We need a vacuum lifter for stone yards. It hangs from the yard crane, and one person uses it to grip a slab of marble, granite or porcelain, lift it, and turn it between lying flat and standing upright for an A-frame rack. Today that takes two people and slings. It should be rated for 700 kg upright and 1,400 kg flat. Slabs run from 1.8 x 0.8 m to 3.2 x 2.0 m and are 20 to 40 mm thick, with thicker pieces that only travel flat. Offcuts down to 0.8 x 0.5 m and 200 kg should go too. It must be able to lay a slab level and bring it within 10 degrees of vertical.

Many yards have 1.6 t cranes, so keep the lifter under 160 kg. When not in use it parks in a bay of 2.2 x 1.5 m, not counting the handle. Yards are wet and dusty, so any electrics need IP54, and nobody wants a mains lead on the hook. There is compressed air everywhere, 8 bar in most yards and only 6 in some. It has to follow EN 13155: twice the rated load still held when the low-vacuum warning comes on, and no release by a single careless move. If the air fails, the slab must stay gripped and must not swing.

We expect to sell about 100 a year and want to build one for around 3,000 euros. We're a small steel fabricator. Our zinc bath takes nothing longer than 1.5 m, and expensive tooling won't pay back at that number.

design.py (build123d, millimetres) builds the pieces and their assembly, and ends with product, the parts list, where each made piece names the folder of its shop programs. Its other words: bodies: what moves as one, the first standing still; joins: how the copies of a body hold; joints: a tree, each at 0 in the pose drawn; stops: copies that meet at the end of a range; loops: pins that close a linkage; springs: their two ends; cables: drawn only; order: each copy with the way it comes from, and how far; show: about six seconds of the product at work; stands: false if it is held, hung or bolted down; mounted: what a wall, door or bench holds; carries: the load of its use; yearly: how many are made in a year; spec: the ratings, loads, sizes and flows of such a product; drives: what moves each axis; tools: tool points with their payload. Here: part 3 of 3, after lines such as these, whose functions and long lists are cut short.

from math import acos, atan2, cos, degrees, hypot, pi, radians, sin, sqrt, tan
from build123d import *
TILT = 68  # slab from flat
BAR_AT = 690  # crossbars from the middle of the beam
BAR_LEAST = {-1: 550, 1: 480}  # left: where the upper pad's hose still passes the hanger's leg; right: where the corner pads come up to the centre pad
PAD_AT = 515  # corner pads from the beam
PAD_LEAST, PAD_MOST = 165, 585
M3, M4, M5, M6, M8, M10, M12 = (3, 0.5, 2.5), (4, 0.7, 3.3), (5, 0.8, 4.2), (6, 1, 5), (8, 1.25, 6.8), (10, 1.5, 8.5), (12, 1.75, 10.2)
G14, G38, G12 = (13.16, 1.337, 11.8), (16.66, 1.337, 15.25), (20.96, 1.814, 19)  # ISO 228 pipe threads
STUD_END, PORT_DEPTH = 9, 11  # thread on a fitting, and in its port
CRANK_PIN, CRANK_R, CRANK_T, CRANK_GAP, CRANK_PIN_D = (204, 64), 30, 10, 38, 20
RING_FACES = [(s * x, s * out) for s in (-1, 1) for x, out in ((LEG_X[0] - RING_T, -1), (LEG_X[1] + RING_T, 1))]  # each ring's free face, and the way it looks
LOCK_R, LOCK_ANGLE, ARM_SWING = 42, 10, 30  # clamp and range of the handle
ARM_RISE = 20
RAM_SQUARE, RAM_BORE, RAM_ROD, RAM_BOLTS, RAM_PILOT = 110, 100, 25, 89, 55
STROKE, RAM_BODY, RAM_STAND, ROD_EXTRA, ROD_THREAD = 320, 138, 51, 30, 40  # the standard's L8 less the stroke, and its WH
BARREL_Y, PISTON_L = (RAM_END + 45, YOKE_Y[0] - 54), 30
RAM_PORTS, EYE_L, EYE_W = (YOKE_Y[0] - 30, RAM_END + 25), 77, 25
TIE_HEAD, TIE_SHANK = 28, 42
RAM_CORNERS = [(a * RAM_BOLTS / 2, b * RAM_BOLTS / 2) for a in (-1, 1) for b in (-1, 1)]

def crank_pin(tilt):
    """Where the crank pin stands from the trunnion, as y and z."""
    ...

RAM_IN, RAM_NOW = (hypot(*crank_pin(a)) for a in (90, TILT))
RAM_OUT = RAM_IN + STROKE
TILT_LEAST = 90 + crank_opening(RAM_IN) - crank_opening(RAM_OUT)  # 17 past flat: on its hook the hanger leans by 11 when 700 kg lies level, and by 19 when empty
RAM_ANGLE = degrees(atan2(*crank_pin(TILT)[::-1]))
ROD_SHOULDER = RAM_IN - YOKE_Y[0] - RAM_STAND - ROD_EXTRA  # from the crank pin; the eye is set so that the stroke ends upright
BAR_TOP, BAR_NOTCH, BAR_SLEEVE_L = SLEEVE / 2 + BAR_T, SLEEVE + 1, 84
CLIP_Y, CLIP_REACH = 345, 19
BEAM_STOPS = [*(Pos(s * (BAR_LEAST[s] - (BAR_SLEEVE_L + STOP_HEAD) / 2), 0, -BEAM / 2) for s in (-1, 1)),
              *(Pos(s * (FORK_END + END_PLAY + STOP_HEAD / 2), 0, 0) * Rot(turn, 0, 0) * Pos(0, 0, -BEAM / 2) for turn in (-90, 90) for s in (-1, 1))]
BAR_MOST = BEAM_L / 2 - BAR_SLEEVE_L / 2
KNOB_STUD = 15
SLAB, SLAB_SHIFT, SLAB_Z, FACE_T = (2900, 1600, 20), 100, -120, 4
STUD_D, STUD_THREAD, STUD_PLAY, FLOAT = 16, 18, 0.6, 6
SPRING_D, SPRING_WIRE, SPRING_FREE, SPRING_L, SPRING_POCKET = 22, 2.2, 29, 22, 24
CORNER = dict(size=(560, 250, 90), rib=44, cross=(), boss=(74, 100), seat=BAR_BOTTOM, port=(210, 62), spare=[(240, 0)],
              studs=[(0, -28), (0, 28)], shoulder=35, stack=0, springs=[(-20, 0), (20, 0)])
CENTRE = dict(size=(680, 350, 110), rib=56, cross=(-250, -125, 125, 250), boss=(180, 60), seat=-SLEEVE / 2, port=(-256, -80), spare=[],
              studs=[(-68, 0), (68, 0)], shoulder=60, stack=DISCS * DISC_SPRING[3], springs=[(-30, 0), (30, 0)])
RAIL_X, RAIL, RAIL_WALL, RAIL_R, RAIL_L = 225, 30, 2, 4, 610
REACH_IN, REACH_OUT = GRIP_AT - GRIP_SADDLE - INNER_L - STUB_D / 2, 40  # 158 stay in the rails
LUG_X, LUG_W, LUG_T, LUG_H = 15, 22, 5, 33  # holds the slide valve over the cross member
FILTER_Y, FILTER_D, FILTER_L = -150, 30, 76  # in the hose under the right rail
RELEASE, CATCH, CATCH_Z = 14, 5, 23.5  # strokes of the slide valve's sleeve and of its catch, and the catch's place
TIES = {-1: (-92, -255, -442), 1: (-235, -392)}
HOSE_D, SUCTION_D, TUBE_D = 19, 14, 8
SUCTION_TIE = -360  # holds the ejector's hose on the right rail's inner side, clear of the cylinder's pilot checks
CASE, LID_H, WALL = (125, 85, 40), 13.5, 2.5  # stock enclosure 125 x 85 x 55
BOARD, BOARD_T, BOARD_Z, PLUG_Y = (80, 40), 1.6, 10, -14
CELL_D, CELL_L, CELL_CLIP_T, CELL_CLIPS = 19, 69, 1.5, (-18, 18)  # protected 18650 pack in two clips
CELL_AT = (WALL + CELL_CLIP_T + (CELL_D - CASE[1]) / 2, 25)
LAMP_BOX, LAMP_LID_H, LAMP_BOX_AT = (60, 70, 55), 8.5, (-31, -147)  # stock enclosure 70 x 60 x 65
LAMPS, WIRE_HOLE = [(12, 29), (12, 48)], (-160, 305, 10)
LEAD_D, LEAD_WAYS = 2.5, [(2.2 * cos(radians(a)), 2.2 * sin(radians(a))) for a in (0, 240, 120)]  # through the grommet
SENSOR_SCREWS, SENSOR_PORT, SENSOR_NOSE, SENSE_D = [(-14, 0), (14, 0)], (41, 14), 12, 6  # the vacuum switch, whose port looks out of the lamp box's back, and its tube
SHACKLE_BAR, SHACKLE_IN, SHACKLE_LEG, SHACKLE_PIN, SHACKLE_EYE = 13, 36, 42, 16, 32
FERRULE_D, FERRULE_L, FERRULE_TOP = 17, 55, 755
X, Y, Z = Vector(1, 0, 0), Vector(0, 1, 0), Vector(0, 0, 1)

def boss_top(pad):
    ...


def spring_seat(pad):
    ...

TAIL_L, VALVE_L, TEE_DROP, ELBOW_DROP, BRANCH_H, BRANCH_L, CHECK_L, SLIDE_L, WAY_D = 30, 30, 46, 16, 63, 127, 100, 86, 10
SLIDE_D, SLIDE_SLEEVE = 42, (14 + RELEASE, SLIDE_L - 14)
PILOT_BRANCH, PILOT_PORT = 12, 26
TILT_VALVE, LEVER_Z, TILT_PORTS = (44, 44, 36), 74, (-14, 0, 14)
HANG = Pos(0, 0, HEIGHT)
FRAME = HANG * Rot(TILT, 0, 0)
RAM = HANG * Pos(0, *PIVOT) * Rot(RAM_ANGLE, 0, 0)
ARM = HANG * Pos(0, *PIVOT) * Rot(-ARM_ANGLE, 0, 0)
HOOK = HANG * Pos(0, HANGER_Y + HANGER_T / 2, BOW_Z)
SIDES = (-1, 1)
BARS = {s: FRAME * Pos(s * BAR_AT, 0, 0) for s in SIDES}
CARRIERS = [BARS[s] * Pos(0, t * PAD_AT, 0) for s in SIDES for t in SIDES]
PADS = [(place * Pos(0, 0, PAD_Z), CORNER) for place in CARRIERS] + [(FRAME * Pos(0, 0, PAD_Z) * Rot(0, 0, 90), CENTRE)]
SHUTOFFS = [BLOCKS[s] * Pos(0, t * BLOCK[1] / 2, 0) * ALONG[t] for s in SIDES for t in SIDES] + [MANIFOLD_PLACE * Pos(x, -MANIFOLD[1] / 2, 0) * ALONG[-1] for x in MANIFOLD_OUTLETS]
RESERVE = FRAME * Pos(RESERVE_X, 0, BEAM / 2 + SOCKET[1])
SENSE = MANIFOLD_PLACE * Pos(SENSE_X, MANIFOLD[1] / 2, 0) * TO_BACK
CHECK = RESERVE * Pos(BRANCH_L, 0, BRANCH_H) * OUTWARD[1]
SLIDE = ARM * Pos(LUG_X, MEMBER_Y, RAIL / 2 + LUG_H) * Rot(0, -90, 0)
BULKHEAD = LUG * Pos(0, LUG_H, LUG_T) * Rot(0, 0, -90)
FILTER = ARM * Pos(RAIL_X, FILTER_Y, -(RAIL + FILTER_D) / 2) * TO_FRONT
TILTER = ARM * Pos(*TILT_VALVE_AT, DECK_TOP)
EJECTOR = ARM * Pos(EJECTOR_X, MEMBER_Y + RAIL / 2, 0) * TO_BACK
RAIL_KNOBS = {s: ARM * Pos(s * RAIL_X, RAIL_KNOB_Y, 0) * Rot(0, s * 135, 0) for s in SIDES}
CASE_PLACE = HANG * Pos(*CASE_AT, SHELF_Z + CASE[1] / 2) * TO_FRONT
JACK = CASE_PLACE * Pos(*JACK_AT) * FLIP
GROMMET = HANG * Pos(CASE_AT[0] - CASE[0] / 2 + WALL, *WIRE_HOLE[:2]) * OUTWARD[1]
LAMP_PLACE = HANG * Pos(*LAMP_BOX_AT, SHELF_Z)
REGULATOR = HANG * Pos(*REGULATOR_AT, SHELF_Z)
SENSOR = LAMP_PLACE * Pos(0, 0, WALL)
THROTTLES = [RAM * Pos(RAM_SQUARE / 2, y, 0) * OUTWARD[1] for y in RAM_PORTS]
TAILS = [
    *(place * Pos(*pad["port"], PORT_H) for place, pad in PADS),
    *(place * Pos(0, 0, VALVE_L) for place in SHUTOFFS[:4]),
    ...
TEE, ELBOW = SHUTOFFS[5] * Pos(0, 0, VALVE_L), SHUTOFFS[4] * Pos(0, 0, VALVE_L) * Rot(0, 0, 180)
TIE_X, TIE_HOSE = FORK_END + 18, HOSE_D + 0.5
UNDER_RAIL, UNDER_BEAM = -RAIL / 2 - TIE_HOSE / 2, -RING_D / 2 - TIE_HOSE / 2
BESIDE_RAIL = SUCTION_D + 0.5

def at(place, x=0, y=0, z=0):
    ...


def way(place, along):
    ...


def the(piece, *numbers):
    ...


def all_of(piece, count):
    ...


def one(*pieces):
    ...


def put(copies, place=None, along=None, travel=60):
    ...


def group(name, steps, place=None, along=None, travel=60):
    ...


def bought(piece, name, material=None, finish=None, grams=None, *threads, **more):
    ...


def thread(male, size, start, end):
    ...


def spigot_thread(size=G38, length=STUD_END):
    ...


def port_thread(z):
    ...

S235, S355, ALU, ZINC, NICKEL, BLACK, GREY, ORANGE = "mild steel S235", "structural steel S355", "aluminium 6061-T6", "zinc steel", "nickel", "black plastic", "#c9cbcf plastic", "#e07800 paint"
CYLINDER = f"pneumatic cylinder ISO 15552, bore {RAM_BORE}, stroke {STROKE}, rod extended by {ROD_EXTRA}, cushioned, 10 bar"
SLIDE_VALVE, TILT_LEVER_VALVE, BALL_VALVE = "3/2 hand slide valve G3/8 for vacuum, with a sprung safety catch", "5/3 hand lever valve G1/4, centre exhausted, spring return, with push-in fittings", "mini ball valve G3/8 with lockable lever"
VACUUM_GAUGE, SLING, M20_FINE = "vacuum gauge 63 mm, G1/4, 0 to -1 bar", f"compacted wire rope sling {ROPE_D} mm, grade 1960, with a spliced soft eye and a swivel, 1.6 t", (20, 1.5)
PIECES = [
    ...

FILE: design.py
    *(bought(piece, f"shoulder screw ISO 7379 16 x {length}, M12, class 12.9", "alloy steel 42CrMo4", "blackened steel", grams, thread(True, M12, (0, 0, -length), (0, 0, -length - STUD_THREAD)))
      for piece, length, grams in (("Pad stud", CORNER["shoulder"], 108), ("Centre stud", CENTRE["shoulder"], 147))),
    bought("Disc springs", "ten disc springs DIN 2093 31.5 x 16.3 x 1.5, zinc flake coated", "spring steel", ZINC, 67),
    bought("Star knob", "star knob DIN 6336, 40 mm, steel stud M8 x 15", "steel", BLACK, 30, thread(True, M8, (0, 0, 0), (0, 0, KNOB_STUD))),
    bought("Weld nut", "weld nut DIN 929 M8", S235, ZINC, 6, thread(False, M8, (0, 0, 0), (0, 0, 6.5))),
    bought("Grip", "rubber hand grip with guard, for a 22 mm bar", "rubber", "black rubber", 70),
    bought("Tube plug", "ribbed tube plug for 25 x 4", "LDPE", BLACK, 2),
    bought("Rail tie", "cable tie 4.8 x 200", "PA6", BLACK, 1, flexible=True), bought("Tube tie", "cable tie 4.8 x 250", "PA6", BLACK, 2, flexible=True), bought("Beam tie", "cable tie 4.8 x 530", "PA6", BLACK, 3, flexible=True),
    bought("Suction tie", "cable tie 4.8 x 250", "PA6", BLACK, 2, flexible=True), bought("Filter tie", "cable tie 4.8 x 250", "PA6", BLACK, 2, flexible=True), bought("Hose clip", "P-clip for 19 mm hose", "steel", ZINC, 10),
    bought("Cylinder barrel", CYLINDER, "aluminium", "#b9b7b2 anodised aluminium", 2500, *(thread(False, M10, (x, y, z), (x, y + depth, z)) for x, z in RAM_CORNERS for y, depth in zip(BARREL_Y, (30, -30)))),
    bought("Cylinder front cap", CYLINDER, "aluminium", "black paint", 1200, thread(False, G12, (RAM_SQUARE / 2, RAM_PORTS[0], 0), (RAM_SQUARE / 2 - 14, RAM_PORTS[0], 0))),
    bought("Cylinder rear cap", CYLINDER, "aluminium", "black paint", 900, thread(False, G12, (RAM_SQUARE / 2, RAM_PORTS[1], 0), (RAM_SQUARE / 2 - 14, RAM_PORTS[1], 0))),
    bought("Cylinder tie screw", CYLINDER, "steel", ZINC, 55, thread(True, M10, (0, 0, 0), (0, 0, -TIE_SHANK)), thread(False, M10, (0, 0, TIE_HEAD - 1), (0, 0, TIE_HEAD - 24))),
    bought("Piston rod", CYLINDER, "steel", "chrome", 2400, thread(True, M20_FINE, (0, -ROD_SHOULDER, 0), (0, ROD_THREAD - ROD_SHOULDER, 0))),
    bought("Rod nut", "thin nut M20 x 1.5", "steel", ZINC, 35, thread(False, M20_FINE, (0, 0, 0), (0, 0, 10))),
    bought("Rod eye", "rod end ISO 8139, M20 x 1.5, bore 20", "steel", ZINC, 420, thread(False, M20_FINE, (0, -EYE_L, 0), (0, 33 - EYE_L, 0))),
    bought("Pilot check", "pilot-operated check valve with two-way throttle G1/2, push-in 8 mm with a 4 mm branch, pilot port 4 mm", "brass", "black anodised aluminium", 130, spigot_thread(G12, 12)),
    bought("Hose tail", "barbed hose tail G3/8 with seal and worm-drive clip, for 12 x 19 hose", "brass", NICKEL, 45, spigot_thread()),
    bought("Bulkhead tail", "barbed hose tail G3/8 with long thread, sealant and worm-drive clip, for 12 x 19 hose", "brass", NICKEL, 55, spigot_thread(G38, STUD_END + LUG_T)),
    bought("Hose tee", "swivel hose tee G3/8 with barbs and worm-drive clips, for 12 x 19 hose", "brass", NICKEL, 110, spigot_thread()),
    bought("Hose elbow", "swivel hose elbow G3/8 with barb and worm-drive clip, for 12 x 19 hose", "brass", NICKEL, 75, spigot_thread()),
    bought("Reserve tee", "swivel tee G3/8 with barb and worm-drive clip, for 12 x 19 hose", "brass", NICKEL, 230, spigot_thread(), thread(True, G38, (BRANCH_L, 0, BRANCH_H), (BRANCH_L + STUD_END, 0, BRANCH_H))),
    bought("Check valve", "double non-return valve G3/8 for vacuum", "brass", "brass", 260, thread(False, G38, (0, 0, 0), (0, 0, PORT_DEPTH))),
    bought("Plug", "blanking plug G3/8 with seal", "brass", NICKEL, 25, spigot_thread()),
    bought("Drain cock", "drain cock G1/4", "brass", "brass", 30, spigot_thread(G14)),
    bought("Shut off body", BALL_VALVE, "brass", NICKEL, 70, spigot_thread(), port_thread(VALVE_L)), bought("Shut off lever", BALL_VALVE, "PA6", BLACK, 4),
    bought("Gauge case", VACUUM_GAUGE, "steel", "black paint", 130, spigot_thread(G14)), bought("Gauge dial", VACUUM_GAUGE, "aluminium", "white paint", 6), bought("Gauge needle", VACUUM_GAUGE, "aluminium", "red paint", 1),
    bought("Slide valve body", SLIDE_VALVE, "brass", NICKEL, 190, thread(False, G38, (0, 0, 0), (0, 0, PORT_DEPTH)), port_thread(SLIDE_L)), bought("Slide valve sleeve", SLIDE_VALVE, "aluminium", "black anodised aluminium", 50), bought("Slide valve catch", SLIDE_VALVE, "steel", "red paint", 3),
    bought("Vacuum filter", "in-line vacuum filter, 50 micron, with barbs and worm-drive clips for 12 x 19 hose", "aluminium", "aluminium", 110),
    bought("Tilt valve body", TILT_LEVER_VALVE, "aluminium", "black paint", 240, thread(False, G14, (-22, 0, 20), (PORT_DEPTH - 23, 0, 20))), bought("Tilt valve lever", TILT_LEVER_VALVE, "PA6", BLACK, 20),
    bought("Silencer", "sintered bronze silencer G1/4", "bronze", "brass", 25, spigot_thread(G14)),
    bought("Ejector", "vacuum ejector with silencer, 4 to 8 bar, 120 L/min, -85 kPa", "aluminium", "aluminium", 110),
    bought("Filter regulator", "filter-regulator G1/4 with shut-off valve and quick coupling DN 7.2, 10 bar", "aluminium", "dark grey paint", 330),
    bought("Slab", "marble slab 2900 x 1600 x 20", "marble", "#17151a stone", 250000, prop=True),
]

PAD_NAMES = ["lower left", "upper left", "lower right", "upper right", "centre"]
SIDE_NAMES = {-1: "left", 1: "right"}


def pad_parts(n):
    """The casting, seal and face of the nth pad."""
    return [f"Corner {part}-{n}" if n < 5 else f"Centre {part}-1" for part in ("pad", "seal", "face")]


def seat_of(n):
    return f"Carrier plate-{n}" if n < 5 else "Centre carrier-1"


def studs_of(n):
    return the("Pad stud", 2 * n - 1, 2 * n) if n < 5 else all_of("Centre stud", 2)


def gibs_of(n):
    return the("Gib", n, n + 4)


def knobs_of(n):
    return the("Star knob", n, n + 9)


def gib_screws(n):
    return the("Gib screw", *range(6 * n - 5, 6 * n + 1))


def carrier_of(n):
    return PAD_NAMES[n - 1] + " carrier" if n < 5 else "beam"


def shutoff_on(n):
    return SIDE_NAMES[SIDES[(n - 1) // 2]] + " crossbar" if n < 5 else "beam"


BODIES = {
    "crane": one("Sling rope"),
    "hanger": one("Sling eye", "Shackle", "Shackle pin", "Hanger plate", "Left bracket", "Right bracket", "Alarm shelf", "Alarm case", "Alarm lid", "Alarm board", "Battery", "Charging socket", "Socket nut",
                  "Lid gasket", "Sound membrane", "Grommet", "Socket cap", "Lamp box", "Lamp box gasket", "Lamp box lid", "Green lamp", "Red lamp", "Vacuum switch", "Filter regulator")
    + [c for piece, count in {"Hanger ring": 4, "Bracket screw": 6, "Bracket dowel": 4, "Sector shim": 2, "Pivot bush": 2, "Lock washer": 2, "Lock screw": 2, "Lock nut": 2, "Shelf screw": 4, "Shelf nut": 4,
                             "Lid screw": 8, "Board screw": 4, "Cell clip": 2, "Case screw": 2, "Case nut": 2, "Switch screw": 2, "Regulator screw": 2, "Regulator nut": 2}.items() for c in all_of(piece, count)],
    "cylinder": one("Yoke", "Cylinder barrel", "Cylinder front cap", "Cylinder rear cap") + all_of("Pivot pin", 2) + all_of("Yoke screw", 4) + all_of("Cylinder tie screw", 8) + all_of("Pilot check", 2),
    "rod": one("Piston rod", "Rod nut", "Rod eye"),

    "beam": one("Beam", "End cap", "Drain cap", "Centre sleeve", "Valve plate", "Rating pad", "Centre carrier", "Crank pin", "Circlip", "Plug", "Drain cock", "Weld socket", "Reserve tee", "Push in", "Check valve", "Manifold", "Gauge case", "Gauge dial", "Gauge needle", "Hose tee", "Hose elbow", "Slab")
    + [c for piece, count in {"Journal disc": 4, "Crank plate": 2, "Stop boss": 6, "End stop": 2, "End stop screw": 4, "Beam stop screw": 6, "Beam tie": 2, "Manifold screw": 2}.items() for c in all_of(piece, count)]
    + the("Shut off body", 5, 6) + the("Star knob", 9) + the("Weld nut", 5) + the("Hose tail", 12),
    **{f"{SIDE_NAMES[s]} crossbar": [f"{piece}-{n}" for piece in ("Crossbar", "Crossbar sleeve", "Bridge plate", "Distributor", "Weld nut")] + the("Plug", n + 1) + the("Star knob", n + 4) + the("Hose tail", 2 * n + 4, 2 * n + 5, n + 9)
       + [c for piece in ("Distributor screw", "Shut off body", "Hose clip", "Clip screw") for c in the(piece, 2 * n - 1, 2 * n)] + the("Carrier stop screw", *range(4 * n - 3, 4 * n + 1)) for n, s in enumerate(SIDES, 1)},
    **{carrier_of(n): the("Carrier plate", n) + gibs_of(n) + knobs_of(n) + gib_screws(n) for n in range(1, 5)},
    **{PAD_NAMES[n - 1] + " pad": pad_parts(n) + studs_of(n) + the("Pad spring", 2 * n - 1, 2 * n) + the("Hose tail", n) + (all_of("Disc springs", 2) if n == 5 else []) for n in range(1, 6)},
    **{f"shut-off lever {n}": the("Shut off lever", n) for n in range(1, 7)},
    "handle": one("Left rail", "Right rail", "Cross member", "Valve deck", "Valve lug", "Bulkhead tail", "Slide valve body", "Vacuum filter", "Tilt valve body", "Silencer", "Ejector", "Suction tie")
    + [c for piece in ("Stub", "Tube plug", "Sector", "Reach stop nut", "Reach stop screw", "Filter tie", "Tilt valve screw", "Ejector screw") for c in all_of(piece, 2)] + all_of("Rail tie", 3) + all_of("Tube tie", 2) + the("Star knob", 7, 8) + the("Weld nut", 3, 4) + the("Hose tail", 13),
    "grips": all_of("Inner rail", 2) + one("Grip bar") + all_of("Grip", 2),
    "release sleeve": one("Slide valve sleeve"),
    "safety catch": one("Slide valve catch"),
    "tilt lever": one("Tilt valve lever"),
}

# Arc welds, all made before the zinc; those on the beam are airtight
WELDS = [
    *(("Hanger plate-1", c) for c in all_of("Hanger ring", 4)),
    *(("Centre sleeve-1", c) for c in all_of("Crank plate", 2) + one("Valve plate", "Rating pad", "Centre carrier") + the("Weld nut", 5)),
    *(("Beam-1", c) for c in one("End cap", "Drain cap", "Weld socket") + all_of("Stop boss", 6)), ("Left bracket-1", "Lock nut-1"), ("Right bracket-1", "Lock nut-2"),
    *((f"Crossbar sleeve-{n}", f"{piece}-{n}") for n in (1, 2) for piece in ("Crossbar", "Bridge plate", "Weld nut")), *((f"Crossbar-{n}", f"Bridge plate-{n}") for n in (1, 2)),
    *((rail, c) for n, rail in enumerate(one("Left rail", "Right rail"), 1) for c in (f"Stub-{n}", "Cross member-1", f"Weld nut-{n + 2}", f"Reach stop nut-{n}")),
    *((f"Stub-{n}", f"Sector-{n}") for n in (1, 2)), ("Valve deck-1", "Cross member-1"), ("Valve deck-1", "Right rail-1"), ("Valve lug-1", "Cross member-1"),
    *(("Grip bar-1", c) for c in all_of("Inner rail", 2)),
]
# Every screw in metal, the pivot pins and the pad studs go in with removable threadlocker; the two lock screws go in dry,
# by torque wrench at 60 N m, at which the handle holds 700 N at its grips
JOINS = [
    *([*pair, "weld"] for pair in WELDS),
    ["Pivot bush-1", "Left bracket-1", "press"], ["Pivot bush-2", "Right bracket-1", "press"],
    *([c, "Hanger plate-1", "press"] for c in all_of("Bracket dowel", 4)),
    *([c, pad_parts(n)[0], "glue"] for n in range(1, 6) for c in pad_parts(n)[1:]),
    ["Sound membrane-1", "Alarm case-1", "glue"], ["Grommet-1", "Alarm case-1", "press"], ["Socket cap-1", "Charging socket-1", "press"],
    *([c, "Grip bar-1", "press"] for c in all_of("Grip", 2)), *([f"Tube plug-{n}", f"Stub-{n}", "press"] for n in (1, 2)),
    *([c, "Lamp box-1", "glue"] for c in one("Green lamp", "Red lamp")),
    *(join for c in all_of("Cell clip", 2) for join in ([c, "Alarm case-1", "glue"], [c, "Battery-1", "clamp"])),
    ["Gauge dial-1", "Gauge case-1", "crimp"], ["Circlip-1", "Crank pin-1", "snap"], ["Shackle-1", "Hanger plate-1", "linked"],
    ["Gauge needle-1", "Gauge case-1", "press"],  # it is pressed on the spindle of the gauge's movement, and turns with the vacuum
    ["Sling eye-1", "Shackle pin-1", "tie"],  # the rope's eye lies free round the pin
    *([c, holder, "tie"] for piece, count, holder in (("Rail tie", 3, "Left rail-1"), ("Tube tie", 2, "Right rail-1"), ("Suction tie", 1, "Right rail-1"), ("Beam tie", 2, "Beam-1"),
                                                      ("Filter tie", 2, "Right rail-1"), ("Filter tie", 2, "Vacuum filter-1")) for c in all_of(piece, count)),
]


def joint(name, kind, on, moves, place, along, limits, **more):
    return {"name": name, "type": kind, "on": on, "moves": moves, "at": at(place), "axis": way(place, along), "range": [round(v, 3) for v in limits], **more}


RAM_SWING = [degrees(atan2(*crank_pin(a)[::-1])) - RAM_ANGLE for a in (TILT_LEAST, *range(91))]
JOINTS = [
    joint("swivel", "hinge", "crane", "hanger", HOOK * Pos(0, 0, SHACKLE_LEG + FERRULE_TOP), Z, (-180, 180), holds_by="hand"),
    joint("tilt", "hinge", "hanger", "beam", FRAME, X, (TILT_LEAST - TILT, 90 - TILT), holds_by=one("Cylinder barrel", "Piston rod")),  # by the air that the pilot checks shut in
    joint("trunnion", "hinge", "hanger", "cylinder", RAM, X, (min(RAM_SWING), max(RAM_SWING))),
    joint("ram", "slide", "cylinder", "rod", RAM, Y, (RAM_IN - RAM_NOW, RAM_OUT - RAM_NOW)),
    *(joint(f"{SIDE_NAMES[s]} crossbar", "slide", "beam", f"{SIDE_NAMES[s]} crossbar", BARS[s], s * X, (BAR_LEAST[s] - BAR_AT, BAR_MOST - BAR_AT), holds_by=[f"Star knob-{n + 4}", "Beam-1"]) for n, s in enumerate(SIDES, 1)),
    *(joint(PAD_NAMES[n - 1] + " slide", "slide", shutoff_on(n), carrier_of(n), place, SIDES[(n - 1) % 2] * Y, (PAD_LEAST - PAD_AT, PAD_MOST - PAD_AT),
            holds_by=[f"Star knob-{n}", f"Crossbar-{(n + 1) // 2}"]) for n, place in enumerate(CARRIERS, 1)),
    *(joint(PAD_NAMES[n - 1] + " float", "slide", carrier_of(n), PAD_NAMES[n - 1] + " pad", place * Pos(0, 0, boss_top(pad) + FLOAT), Z, (0, FLOAT)) for n, (place, pad) in enumerate(PADS, 1)),
    joint("handle", "hinge", "hanger", "handle", ARM, X, (-ARM_SWING - ARM_RISE, ARM_SWING - ARM_RISE), holds_by=["Lock washer-1", "Sector-1"]),
    joint("reach", "slide", "handle", "grips", ARM * Pos(0, -RAIL_L, 0), Y, (-REACH_OUT, REACH_IN), holds_by=["Star knob-7", "Inner rail-1"]),
    joint("catch", "slide", "handle", "safety catch", SLIDE * Pos(11, 0, CATCH_Z), -X, (0, CATCH), holds_by=one("Slide valve catch", "Slide valve body")),
    joint("release", "slide", "handle", "release sleeve", SLIDE * Pos(0, 0, SLIDE_L / 2), -Z, (0, RELEASE), after={"catch": CATCH}, holds_by=one("Slide valve sleeve", "Slide valve body")),
    joint("tilt lever", "hinge", "handle", "tilt lever", TILTER * Pos(0, 0, LEVER_Z), X, (-15, 15), holds_by=one("Tilt valve lever", "Tilt valve body")),  # the valve's spring centres it
    *(joint(f"shut-off {n}", "hinge", shutoff_on(n), f"shut-off lever {n}", place * Pos(0, 13, 12), Y, (0, 90), holds_by=[f"Shut off lever-{n}", f"Shut off body-{n}"]) for n, place in enumerate(SHUTOFFS, 1)),
]
STOPS = [
    *({"joint": f"{SIDE_NAMES[s]} crossbar", "at": end - BAR_AT, "between": [f"Crossbar sleeve-{n}", f"{piece}-{n}"]} for n, s in enumerate(SIDES, 1) for end, piece in ((BAR_LEAST[s], "Beam stop screw"), (BAR_MOST, "End stop"))),
    *({"joint": PAD_NAMES[n - 1] + " slide", "at": end - PAD_AT, "between": [gibs_of(n)[1], f"Carrier stop screw-{2 * n - k}"]} for n in range(1, 5) for end, k in ((PAD_LEAST, 1), (PAD_MOST, 0))),
    *({"joint": PAD_NAMES[n - 1] + " float", "at": end, "between": [c, seat_of(n)]} for n in range(1, 6) for end, c in ((0, studs_of(n)[0] if n < 5 else "Disc springs-1"), (FLOAT, pad_parts(n)[0]))),
    *({"joint": "handle", "at": s * ARM_SWING - ARM_RISE, "between": one("Sector", "Lock screw")} for s in SIDES),
    {"joint": "reach", "at": REACH_IN, "between": one("Inner rail", "Stub")},
    {"joint": "reach", "at": -REACH_OUT, "between": one("Inner rail", "Reach stop screw")},
]
SPRINGS = [{"copy": f"Pad spring-{2 * n - 1 + k}", "from": [PAD_NAMES[n - 1] + " pad", at(place, x, y, spring_seat(pad))], "to": [carrier_of(n), at(place, x, y, spring_seat(pad) + SPRING_L)]}
           for n, (place, pad) in enumerate(PADS, 1) for k, (x, y) in enumerate(pad["springs"])]


def pad_steps(n):
    """Seal, face and hose tail go on; the springs drop into their pockets."""
    place, (casting, seal, face) = PADS[n - 1][0], pad_parts(n)
    return [put([casting]), put([face], place, -Z, 20), put([seal], place, -Z, 30), put(the("Hose tail", n), place, Z, 30), put(the("Pad spring", 2 * n - 1, 2 * n), place, Z, 40)]


def carrier_steps(n):
    return [put(the("Carrier plate", n)), put(gibs_of(n), FRAME, Z, 30), put(gib_screws(n), FRAME, -Z, 30),
            *group(f"pad {n}", pad_steps(n), FRAME, -Z, 40), put(studs_of(n), FRAME, Z), put(knobs_of(n), FRAME, Z, 30)]


def shutoff_steps(n, outlet):
    return [put([f"Shut off body-{n}", f"Shut off lever-{n}"], SHUTOFFS[n - 1], Z, 20), put([outlet], SHUTOFFS[n - 1], Z, 20)]


def crossbar_steps(n, s):
    pair = (2 * n - 1, 2 * n)
    return [
        put(the("Crossbar", n)), put(the("Crossbar sleeve", n), FRAME, -Z, 100), put(the("Weld nut", n), FRAME, -Z, 20), put(the("Bridge plate", n), FRAME, -Z, 20),
        *group(f"distributor {n}", [put(the("Distributor", n)), put(the("Plug", n + 1), FRAME, s * X, 20), put(the("Hose tail", n + 9), FRAME, -s * X, 20), *(step for k in pair for step in shutoff_steps(k, f"Hose tail-{k + 5}"))], FRAME, Z, 30),
        put(the("Distributor screw", *pair), FRAME, Z, 50), put(the("Hose clip", *pair), FRAME, Z, 20), put(the("Clip screw", *pair), FRAME, Z, 20), put(the("Carrier stop screw", 4 * n - 3, 4 * n - 1), FRAME, Z, 20),
        *(step for k, t in zip(pair, SIDES) for step in group(f"carrier {k}", carrier_steps(k), FRAME, t * Y, 280)), put(the("Carrier stop screw", 4 * n - 2, 4 * n), FRAME, Z, 20),
    ]


def bracket_steps(n, piece):
    out = SIDES[n - 1] * X
    return [*group(piece.lower(), [put(one(piece)), put(the("Lock nut", n), HANG, -out, 20), put(the("Pivot bush", n), HANG, -out, 20)], HANG, out, 60),
            put(the("Bracket screw", *range(3 * n - 2, 3 * n + 1)), HANG, -Y, 40), put(the("Bracket dowel", 2 * n - 1, 2 * n), HANG, -Y, 30)]


def beam_stop_steps(piece):
    return [put(the(piece, n, n + 1), FRAME * BEAM_STOPS[n], -Z, 30) for n in (1, 3, 5)]


def shelf_steps(n):
    return [put(the("Shelf screw", 2 * n - 1, 2 * n), HANG, SIDES[n - 1] * X, 30), put(the("Shelf nut", 2 * n - 1, 2 * n), HANG, -SIDES[n - 1] * X, 15)]


def both(piece, place, travel=40, each=1):
    """The left copies come from the left, the right ones from the right."""
    return [put(the(piece, *range(k * each + 1, (k + 1) * each + 1)), place, s * X, travel) for k, s in enumerate(SIDES)]


ORDER = [
    *group("hanger", [put(one("Hanger plate")), put(all_of("Hanger ring", 4), HANG, -Y, 60)]),
    *(put(the("Journal disc", n), HANG, out * X, 30) for n, (x, out) in enumerate(RING_FACES, 1)),
    *group("centre sleeve", [put(one("Centre sleeve")), put(all_of("Crank plate", 2), FRAME, Z, 60), put(one("Valve plate", "Rating pad"), FRAME, Z, 20), put(one("Centre carrier"), FRAME, -Z, 20),
                             put(the("Weld nut", 5), FRAME, -Y, 20)], HANG, -Y, 250),
    *group("beam", [put(one("Beam")), put(one("End cap"), FRAME, -X, 20), put(one("Drain cap"), FRAME, X, 20), *beam_stop_steps("Stop boss"), put(one("Weld socket"), FRAME, Z, 20)], FRAME, X, 1350),
    put(the("Star knob", 9), FRAME, -Y, 30), *beam_stop_steps("Beam stop screw"),
    *group("centre pad", pad_steps(5), FRAME, -Z, 40), put(all_of("Disc springs", 2), FRAME, Z, 30), put(studs_of(5), FRAME, Z, 90),
    put(one("Rod eye"), HANG, -Y, 80), put(one("Crank pin"), FRAME, -X, 70), put(one("Circlip"), FRAME, X, 15),
    # The shelf is the brackets' spacer: it is screwed to the right one, and the left one is drawn up to it
    *bracket_steps(2, "Right bracket"),
    *group("alarm", [
        put(one("Alarm shelf")), put(one("Filter regulator"), HANG, Z, 80), put(all_of("Regulator screw", 2), HANG, Z, 60), put(all_of("Regulator nut", 2), HANG, -Z, 20),
        *group("lamp box", [put(one("Lamp box")), put(one("Green lamp", "Red lamp"), HANG, Y, 15)], HANG, Z, 30), {"put": one("Vacuum switch"), "path": [[0, -10, 0], [0, 0, 70]]}, put(all_of("Switch screw", 2), HANG, Z, 70),
        put(one("Lamp box gasket"), HANG, Z, 10), put(one("Lamp box lid"), HANG, Z, 20), put(the("Lid screw", 5, 6, 7, 8), HANG, Z, 30),
        *group("case", [put(one("Alarm case")), put(one("Sound membrane"), CASE_PLACE, -X, 10), put(one("Grommet"), CASE_PLACE, X, 15), put(one("Charging socket"), JACK, Z, 30), put(one("Socket nut"), CASE_PLACE, Z, 15),
                        put(one("Socket cap"), JACK, Z, 10), put(one("Alarm board"), CASE_PLACE, Z, 50), put(all_of("Board screw", 4), CASE_PLACE, Z, 50)], HANG, Z, 30),
        put(all_of("Case screw", 2), HANG, -Z, 20), put(all_of("Case nut", 2), HANG, Z, 15),
        *group("cell", [put(one("Battery")), put(all_of("Cell clip", 2), CASE_PLACE, -Y, 25)], CASE_PLACE, Z, 40),
        put(one("Lid gasket"), CASE_PLACE, Z, 10), put(one("Alarm lid"), CASE_PLACE, Z, 30), put(all_of("Lid screw", 4), CASE_PLACE, Z, 30)], HANG, Z, 130),
    *shelf_steps(2), *bracket_steps(1, "Left bracket"), *shelf_steps(1),
    *group("handle", [
        put(one("Cross member")), put(one("Left rail"), ARM, -X, 30), put(one("Right rail"), ARM, X, 30), *both("Stub", ARM, 170), put(all_of("Sector", 2), ARM, Y, 70), put(one("Valve deck", "Valve lug"), ARM, Z, 20),
        *(put(the("Weld nut", n + 2), RAIL_KNOBS[s], Z, 20) for n, s in enumerate(SIDES, 1)), put(all_of("Reach stop nut", 2), ARM, X, 20),
        *group("slide valve", [put(one("Slide valve body", "Slide valve sleeve", "Slide valve catch")), put(the("Hose tail", 13), SLIDE, Z, 20)], ARM, Z, 30), put(one("Bulkhead tail"), ARM, X, 30),
        *group("tilt valve", [put(one("Tilt valve body", "Tilt valve lever")), put(one("Silencer"), ARM, -X, 20)], ARM, Z, 30), put(all_of("Tilt valve screw", 2), ARM, Z, 60),
        put(one("Ejector"), ARM, Y, 30), put(all_of("Ejector screw", 2), ARM, Y, 40)], ARM, -Y, 110),
    put(all_of("Sector shim", 2), HANG, -Z, 40), *both("Lock washer", HANG, 20), *both("Lock screw", HANG, 35),
    # The rod is turned into its eye
    *group("cylinder", [put(one("Cylinder barrel", "Cylinder front cap", "Cylinder rear cap", "Piston rod") + all_of("Cylinder tie screw", 8)), put(one("Yoke"), RAM, Y, 220), put(all_of("Yoke screw", 4), RAM, Y, 100),
                        put(one("Rod nut"), RAM, Y, 60), put(all_of("Pilot check", 2), RAM, X, 30)], RAM, -Y, 280),
    *both("Pivot pin", HANG, 220), *both("Tube plug", HANG, 20),
    *group("grips", [put(one("Grip bar")), put(all_of("Inner rail", 2), ARM, Y, 30), *both("Grip", ARM, 140)], ARM, -Y, 230), put(all_of("Reach stop screw", 2), ARM, X, 20),
    *(put(the("Star knob", n + 6), RAIL_KNOBS[s], Z, 30) for n, s in enumerate(SIDES, 1)),
    *(step for n, s in enumerate(SIDES, 1) for step in group(f"crossbar {n}", crossbar_steps(n, s), FRAME, s * X, 400)),
    put(the("Star knob", 5, 6), FRAME, -Z, 30), *both("End stop", FRAME, 20), *both("End stop screw", FRAME, 30, 2), put(one("Plug"), FRAME, -X, 20), put(one("Drain cock"), FRAME, X, 20),
    *group("reserve port", [put(one("Reserve tee")), put(one("Check valve"), FRAME, X, 20)], FRAME, Z, 20),
    *group("manifold", [put(one("Manifold")), put(the("Hose tail", 12), FRAME, -X, 20), put(one("Push in"), FRAME, Y, 20), put(one("Gauge case", "Gauge dial", "Gauge needle"), FRAME, X, 20), *shutoff_steps(5, "Hose elbow-1"), *shutoff_steps(6, "Hose tee-1")], FRAME, Z, 50),
    put(all_of("Manifold screw", 2), FRAME, Z, 50),
    put(one("Vacuum filter"), ARM, -Z, 40), {"put": all_of("Filter tie", 2) + all_of("Rail tie", 3) + all_of("Tube tie", 2) + one("Suction tie") + all_of("Beam tie", 2), "in_place": "tied"},
    {"put": one("Shackle"), "turn": {"at": at(HOOK), "axis": [1, 0, 0], "angle": 90}, "from": [0, -1, 0], "travel": 100},
    put(one("Sling eye", "Sling rope"), HANG, Z, 80), put(one("Shackle pin"), HANG, Y, 80),
    put(one("Slab"), FRAME, -Z, 50),
]


def cable(d, finish, *stations):
    """Stations are (body, place, point) or (body, place, point, direction); without one it heads from its last neighbour to its next."""
    points = [Vector(at(place, *point)) for _, place, point, *_ in stations]
    heading = lambda k: ((points[k + 1] - points[k]).normalized() + (points[k] - points[k - 1]).normalized())
    return {"d": d, "finish": finish, "through": [[s[0], at(s[1], *s[2]), way(s[1], s[3]) if len(s) > 3 else way(Pos(), heading(k))] for k, s in enumerate(stations)]}


def out_of(body, place, reach=TAIL_L):
    return body, place, (0, 0, reach), Z


def into(body, place, reach=TAIL_L):
    return body, place, (0, 0, reach), -Z


HOSE, AIR, WIRE = "#a9a3a6 plastic", "#c9c4c2 plastic", "black plastic"  # the vacuum hoses are PVC on a steel spiral, and stay open down to R30
FILTER_END = FILTER_L / 2 + TAIL_L - 7
COIL_FROM, COIL_STEP, COIL_R, COIL_TURNS = Vector(330, -530, 128), Vector(0, -90, -41), 25, 8


def pad_hose(n):
    bar, s, t = shutoff_on(n), SIDES[(n - 1) // 2], SIDES[(n - 1) % 2]
    crest, fall = ((55, -550, 105), (195, 5, 40)) if t < 0 else ((50, 490, 130), (205, 50, 50))
    return cable(HOSE_D, HOSE, out_of(bar, TAILS[n + 4]), (bar, BARS[s], (0, t * CLIP_Y, BAR_TOP + HOSE_D / 2 + 1.5), t * Y), (bar, BARS[s], crest), (carrier_of(n), CARRIERS[n - 1], fall), into(PAD_NAMES[n - 1] + " pad", TAILS[n - 1]))


def on_rail(lane, along):
    """A tube's stations in the ties on top of the right rail."""
    return [("handle", ARM, (RAIL_X + lane * (TUBE_D + 0.5), y, (RAIL + TUBE_D + 1) / 2), along) for y in sorted(TIES[1], reverse=along.Y < 0)]


def pilot_line(front, rear, drop):
    """From one port of the front pilot check to the other port of the rear one; the two lines cross, one under the other."""
    return cable(4, AIR, ("cylinder", THROTTLES[0], (0, -24, front), -Y), ("cylinder", THROTTLES[0], (-drop, -24 - drop, front), -X), ("cylinder", THROTTLES[1], (drop, -24 - drop, rear), -X), ("cylinder", THROTTLES[1], (0, -24, rear), Y))


def lead(n, start, plug):
    """From the lamp box through its way in the grommet to a plug on the board."""
    return cable(LEAD_D, WIRE, start, *(("hanger", GROMMET, (*LEAD_WAYS[n], z), Z) for z in (-9, 3)), ("hanger", CASE_PLACE, (plug, PLUG_Y, 20), -Z))


def coil():
    """Stations of the supply hose's turns, four to each."""
    across = COIL_STEP.normalized().cross(X)
    for k in range(4 * COIL_TURNS + 1):
        c, s = cos(k * pi / 2), sin(k * pi / 2)
        yield "hanger", HANG, tuple(COIL_FROM + COIL_STEP * (k / 4) + (across * -c + X * s) * COIL_R), COIL_STEP + (across * s + X * c) * (2 * pi * COIL_R)


# Air, 8 bar (at 6 it tilts 500 kg), 120 L/min: coiled hose > filter-regulator > tilt valve (> two pilot checks, each opened by the other's line > cylinder) and ejector.
# Vacuum, -80 kPa: pads > shut-offs > manifold with gauge and vacuum switch > slide valve > filter > reserve in the beam > check valve > ejector.
# Alarm, 3.7 V 0.1 A from the battery on BT1, through the fuse: vacuum switch on J2, lamps on J3; the buzzer is on the board, which is lacquered.
# It has no hand switch: any grip arms it at -10 kPa, and it sounds until -60 kPa is reached, which tests it at each lift, and whenever the cell is low.
# Charging, 5 V 0.3 A from a separate mains adapter: socket on J4, charger chip on the board; the red lamp burns steadily until the cell is full.
# No motor is electric, and the emergency stop is the crane's: without air the pilot checks hold the tilt and the check valve the vacuum.
CABLES = [
    *(pad_hose(n) for n in range(1, 5)),
    cable(HOSE_D, HOSE, ("beam", ELBOW, (0, TAIL_L, ELBOW_DROP), Y), ("beam", FRAME, (-145, -135, -20)), ("beam", FRAME, (-70, -285, 45)), ("beam", FRAME, (0, -310, 40)), into("centre pad", TAILS[4])),
    # The crossbars' feed hoses hang in loops that reach the outer stops
    cable(HOSE_D, HOSE, ("beam", TEE, (-TAIL_L, 0, TEE_DROP), -X), ("beam", FRAME, (-TIE_X, UNDER_BEAM, 30), -X), ("beam", FRAME, (-435, -115, -40)), ("left crossbar", BARS[-1], (120, -195, 5)),
          ("left crossbar", BARS[-1], (40, -185, 75)), ("left crossbar", BARS[-1], (100, -35, 55)), into("left crossbar", TAILS[9])),
    cable(HOSE_D, HOSE, ("beam", TEE, (TAIL_L, 0, TEE_DROP), X), ("beam", FRAME, (100, -110, 55)), ("beam", FRAME, (TIE_X, UNDER_BEAM, 30), X), ("beam", FRAME, (410, -160, 15), -Y),
          ("beam", FRAME, (445, -255, 80), X + Z), ("right crossbar", BARS[1], (-150, -90, 115)), into("right crossbar", TAILS[10])),
    cable(HOSE_D, HOSE, out_of("beam", TAILS[11]), ("beam", FRAME, (-300, -30, 100)), ("hanger", HANG, (-350, -175, 70)), *(("handle", ARM, (-RAIL_X, y, UNDER_RAIL), -Y) for y in TIES[-1][::2]),
          ("handle", ARM, (-203, -520, -27)), ("handle", ARM, (-170, -568, 28)), into("handle", TAILS[12])),
    cable(HOSE_D, HOSE, ("beam", RESERVE, (-38, 0, BRANCH_H), -X), ("beam", FRAME, (185, 0, 115)), ("hanger", HANG, (150, -160, 95)), ("handle", ARM, (215, -35, -45)), ("handle", FILTER, (0, 0, -FILTER_END), Z)),
    cable(HOSE_D, HOSE, out_of("handle", FILTER, FILTER_END), ("handle", ARM, (RAIL_X, TIES[1][1], UNDER_RAIL), -Y), ("handle", ARM, (205, -480, -25)), ("handle", ARM, (165, -540, 20)), into("handle", BULKHEAD)),
    cable(SUCTION_D, HOSE, out_of("beam", CHECK, CHECK_L), ("beam", FRAME, (675, 25, 185), Z), ("hanger", HANG, (450, -280, 125)), ("handle", ARM, (215, -205, -85), -X - Y / 2), ("handle", ARM, (178, -275, -30)),
          ("handle", ARM, (RAIL_X - (RAIL + BESIDE_RAIL) / 2, SUCTION_TIE, 0), -Y), ("handle", ARM, (176, -440, 0)), into("handle", EJECTOR, 35)),
    cable(SENSE_D, AIR, out_of("beam", SENSE, 17), ("beam", FRAME, (-135, 80, 75), X), ("hanger", HANG, (-40, 30, 135), Z), ("hanger", HANG, (-48, -15, 245)), ("hanger", SENSOR, (0, *SENSOR_PORT), -Y)),
    cable(TUBE_D, AIR, ("hanger", REGULATOR, (0, -33, 18), -Y), ("hanger", HANG, (145, -235, 290)), ("handle", ARM, (140, -150, 75)), ("handle", ARM, (220, -170, 72)), *on_rail(0, -Y), ("handle", TILTER, (TILT_PORTS[1], 32, 12), -Y)),
    cable(TUBE_D, AIR, ("handle", TILTER, (TILT_PORTS[1], 32, 25), Y), ("handle", ARM, (181, -473, 33)), ("handle", ARM, (180, -475, -20)), ("handle", ARM, (191, -542, -24)), ("handle", EJECTOR, (46, 0, 10), -X)),
    cable(TUBE_D, AIR, ("handle", TILTER, (TILT_PORTS[0], 32, 12), Y), *on_rail(-1, Y), ("handle", ARM, (190, -170, 35)), ("cylinder", RAM, (140, -75, 0), -X), ("cylinder", RAM, (95, -140, 25), -Y),
          ("cylinder", THROTTLES[1], (130, 50, 20), -X), ("cylinder", THROTTLES[1], (40, 75, 20), -X), ("cylinder", THROTTLES[1], (0, 34, 18), -Y)),
    cable(TUBE_D, AIR, ("handle", TILTER, (TILT_PORTS[2], 32, 12), Y), *on_rail(1, Y), ("handle", ARM, (220, -80, 40)), ("hanger", HANG, (160, -245, 245)), ("cylinder", THROTTLES[0], (0, 66, 50), -Z), ("cylinder", THROTTLES[0], (0, 34, 18), -Y)),
    pilot_line(PILOT_BRANCH, PILOT_PORT, 18), pilot_line(PILOT_PORT, PILOT_BRANCH, 28),
    cable(TUBE_D, "#d2401e plastic", ("hanger", REGULATOR, (34, -60, 18), -Y), ("handle", ARM, (255, -180, 50), X - Z / 4), ("hanger", HANG, (320, -430, 190)), *coil()),
    cable(LEAD_D, WIRE, ("hanger", CASE_PLACE, (CELL_L / 2 - 6, CELL_AT[0], CELL_AT[1] + CELL_D / 2), Z + Y), ("hanger", CASE_PLACE, (25, -20, 41), Y), ("hanger", CASE_PLACE, (22, PLUG_Y, 20), -Z)),
    cable(LEAD_D, WIRE, ("hanger", JACK, (0, 0, -13), -Z), ("hanger", CASE_PLACE, (28, -2, 36), -X), ("hanger", CASE_PLACE, (5, PLUG_Y, 20), -Z)),
    lead(0, ("hanger", SENSOR, (0, -8, 34), Z), -12),
    *(lead(n, ("hanger", LAMP_PLACE, (x, WALL + 5 - LAMP_BOX[1] / 2, z), Y), -20 - 4 * n) for n, (x, z) in enumerate(LAMPS, 1)),
]

VACUUM = 0.8  # bar under the atmosphere
NARROW = {**{f"{side} crossbar": -130 for side in SIDE_NAMES.values()}, **{f"{pad} slide": -210 for pad in PAD_NAMES[:4]}}
SHOW = [
    {"move": {"tilt lever": -15, "tilt": -TILT}, "seconds": 1.4},  # lay the slab flat
    {"move": {"tilt lever": 0, "catch": CATCH}, "seconds": 0.2}, {"move": {"release": RELEASE}, "seconds": 0.2},  # vent the pads
    {"move": {**NARROW, "handle": -ARM_RISE, "reach": REACH_IN}, "seconds": 0.9}, {"move": dict.fromkeys([*NARROW, "handle", "reach"], 0), "seconds": 0.9},  # set pads and handle
    {"move": {"release": 0}, "seconds": 0.2}, {"move": {"tilt lever": 15, "catch": 0}, "seconds": 0.2},  # grip
    {"move": {"tilt": 90 - TILT, "swivel": 40}, "seconds": 1.8}, {"move": {"tilt lever": 0, "tilt": 0, "swivel": 0}, "seconds": 0.8},  # stand it up and turn it
]

product = {
    "name": "Five-pad cross-frame vacuum slab lifter with pneumatic tilt",
    "yearly": 100,
    "pieces": {piece: facts for entry in PIECES for piece, facts in entry.items()},
    "bodies": BODIES,
    "joins": JOINS,
    "joints": JOINTS,
    "stops": STOPS,
    "loops": [{"between": ["rod", "beam"], "at": at(FRAME, 0, *CRANK_PIN), "axis": [1, 0, 0]}],
    "springs": SPRINGS,
    # At 8 bar the cylinder pulls 5890 N: on 209 mm of lever, less a tenth for seals and journals, that is 1110 N m, against 930 N m from 700 kg upright, or 1050 if it is 56 thick.
    # The rating holds with the slab's middle within 50 of the beam; a slab of 400 kg may lie 100 off.
    # Air gives no overload, the brake is the pilot checks, and the torque falls with the lever to 660 N m when flat, where a centred slab asks for none
    "drives": [{"joint": "tilt", "by": one("Cylinder barrel", "Piston rod"), "rated": 1110, "peak": 1110, "speed": 11, "brake": True}],
    "tools": [{"on": "Centre pad-1", "at": at(FRAME, 0, 0, SLAB_Z - SLAB[2] / 2), "payload_kg": 700}],  # shared by all five pads, and 1400 kg while flat
    "cables": CABLES,
    "order": ORDER,
    "show": SHOW,
    "carries": [{"on": [pad_parts(n)[0] for n in range(1, 6)], "newtons": 6870}],
    "stands": False,
    "mounted": one("Sling rope"),
    "spec": {
        "grams": 140000,  # without the slab
        "volts": 3.7,
        "ip": 54,
        "work": [{"drive": "ram", "by": "fluid", "out": "tilt", "travel": round(90 - TILT_LEAST), "rated": 5890}],
        "loads": [*({"in": pad_parts(n)[0], "bar": VACUUM} for n in range(1, 6)), {"in": "Beam-1", "bar": VACUUM}, {"in": "Cylinder barrel-1", "bar": 8}],
        "flows": [{"of": "air", "bar": VACUUM, "in": at(SHUTOFFS[5], 0, 0, 10), "out": at(TAILS[11], 0, 0, 10), "bore": 8},
                  {"of": "air", "bar": VACUUM, "in": at(SHUTOFFS[0], 0, 0, -3), "out": at(TAILS[9], 0, 0, -3), "bore": 8},
                  {"of": "air", "bar": VACUUM, "in": at(SLIDE, 0, 0, SLIDE_SLEEVE[1] - 7), "out": at(SLIDE, 0, 0, SLIDE_SLEEVE[0] + 7), "bore": 7}],
    },
}
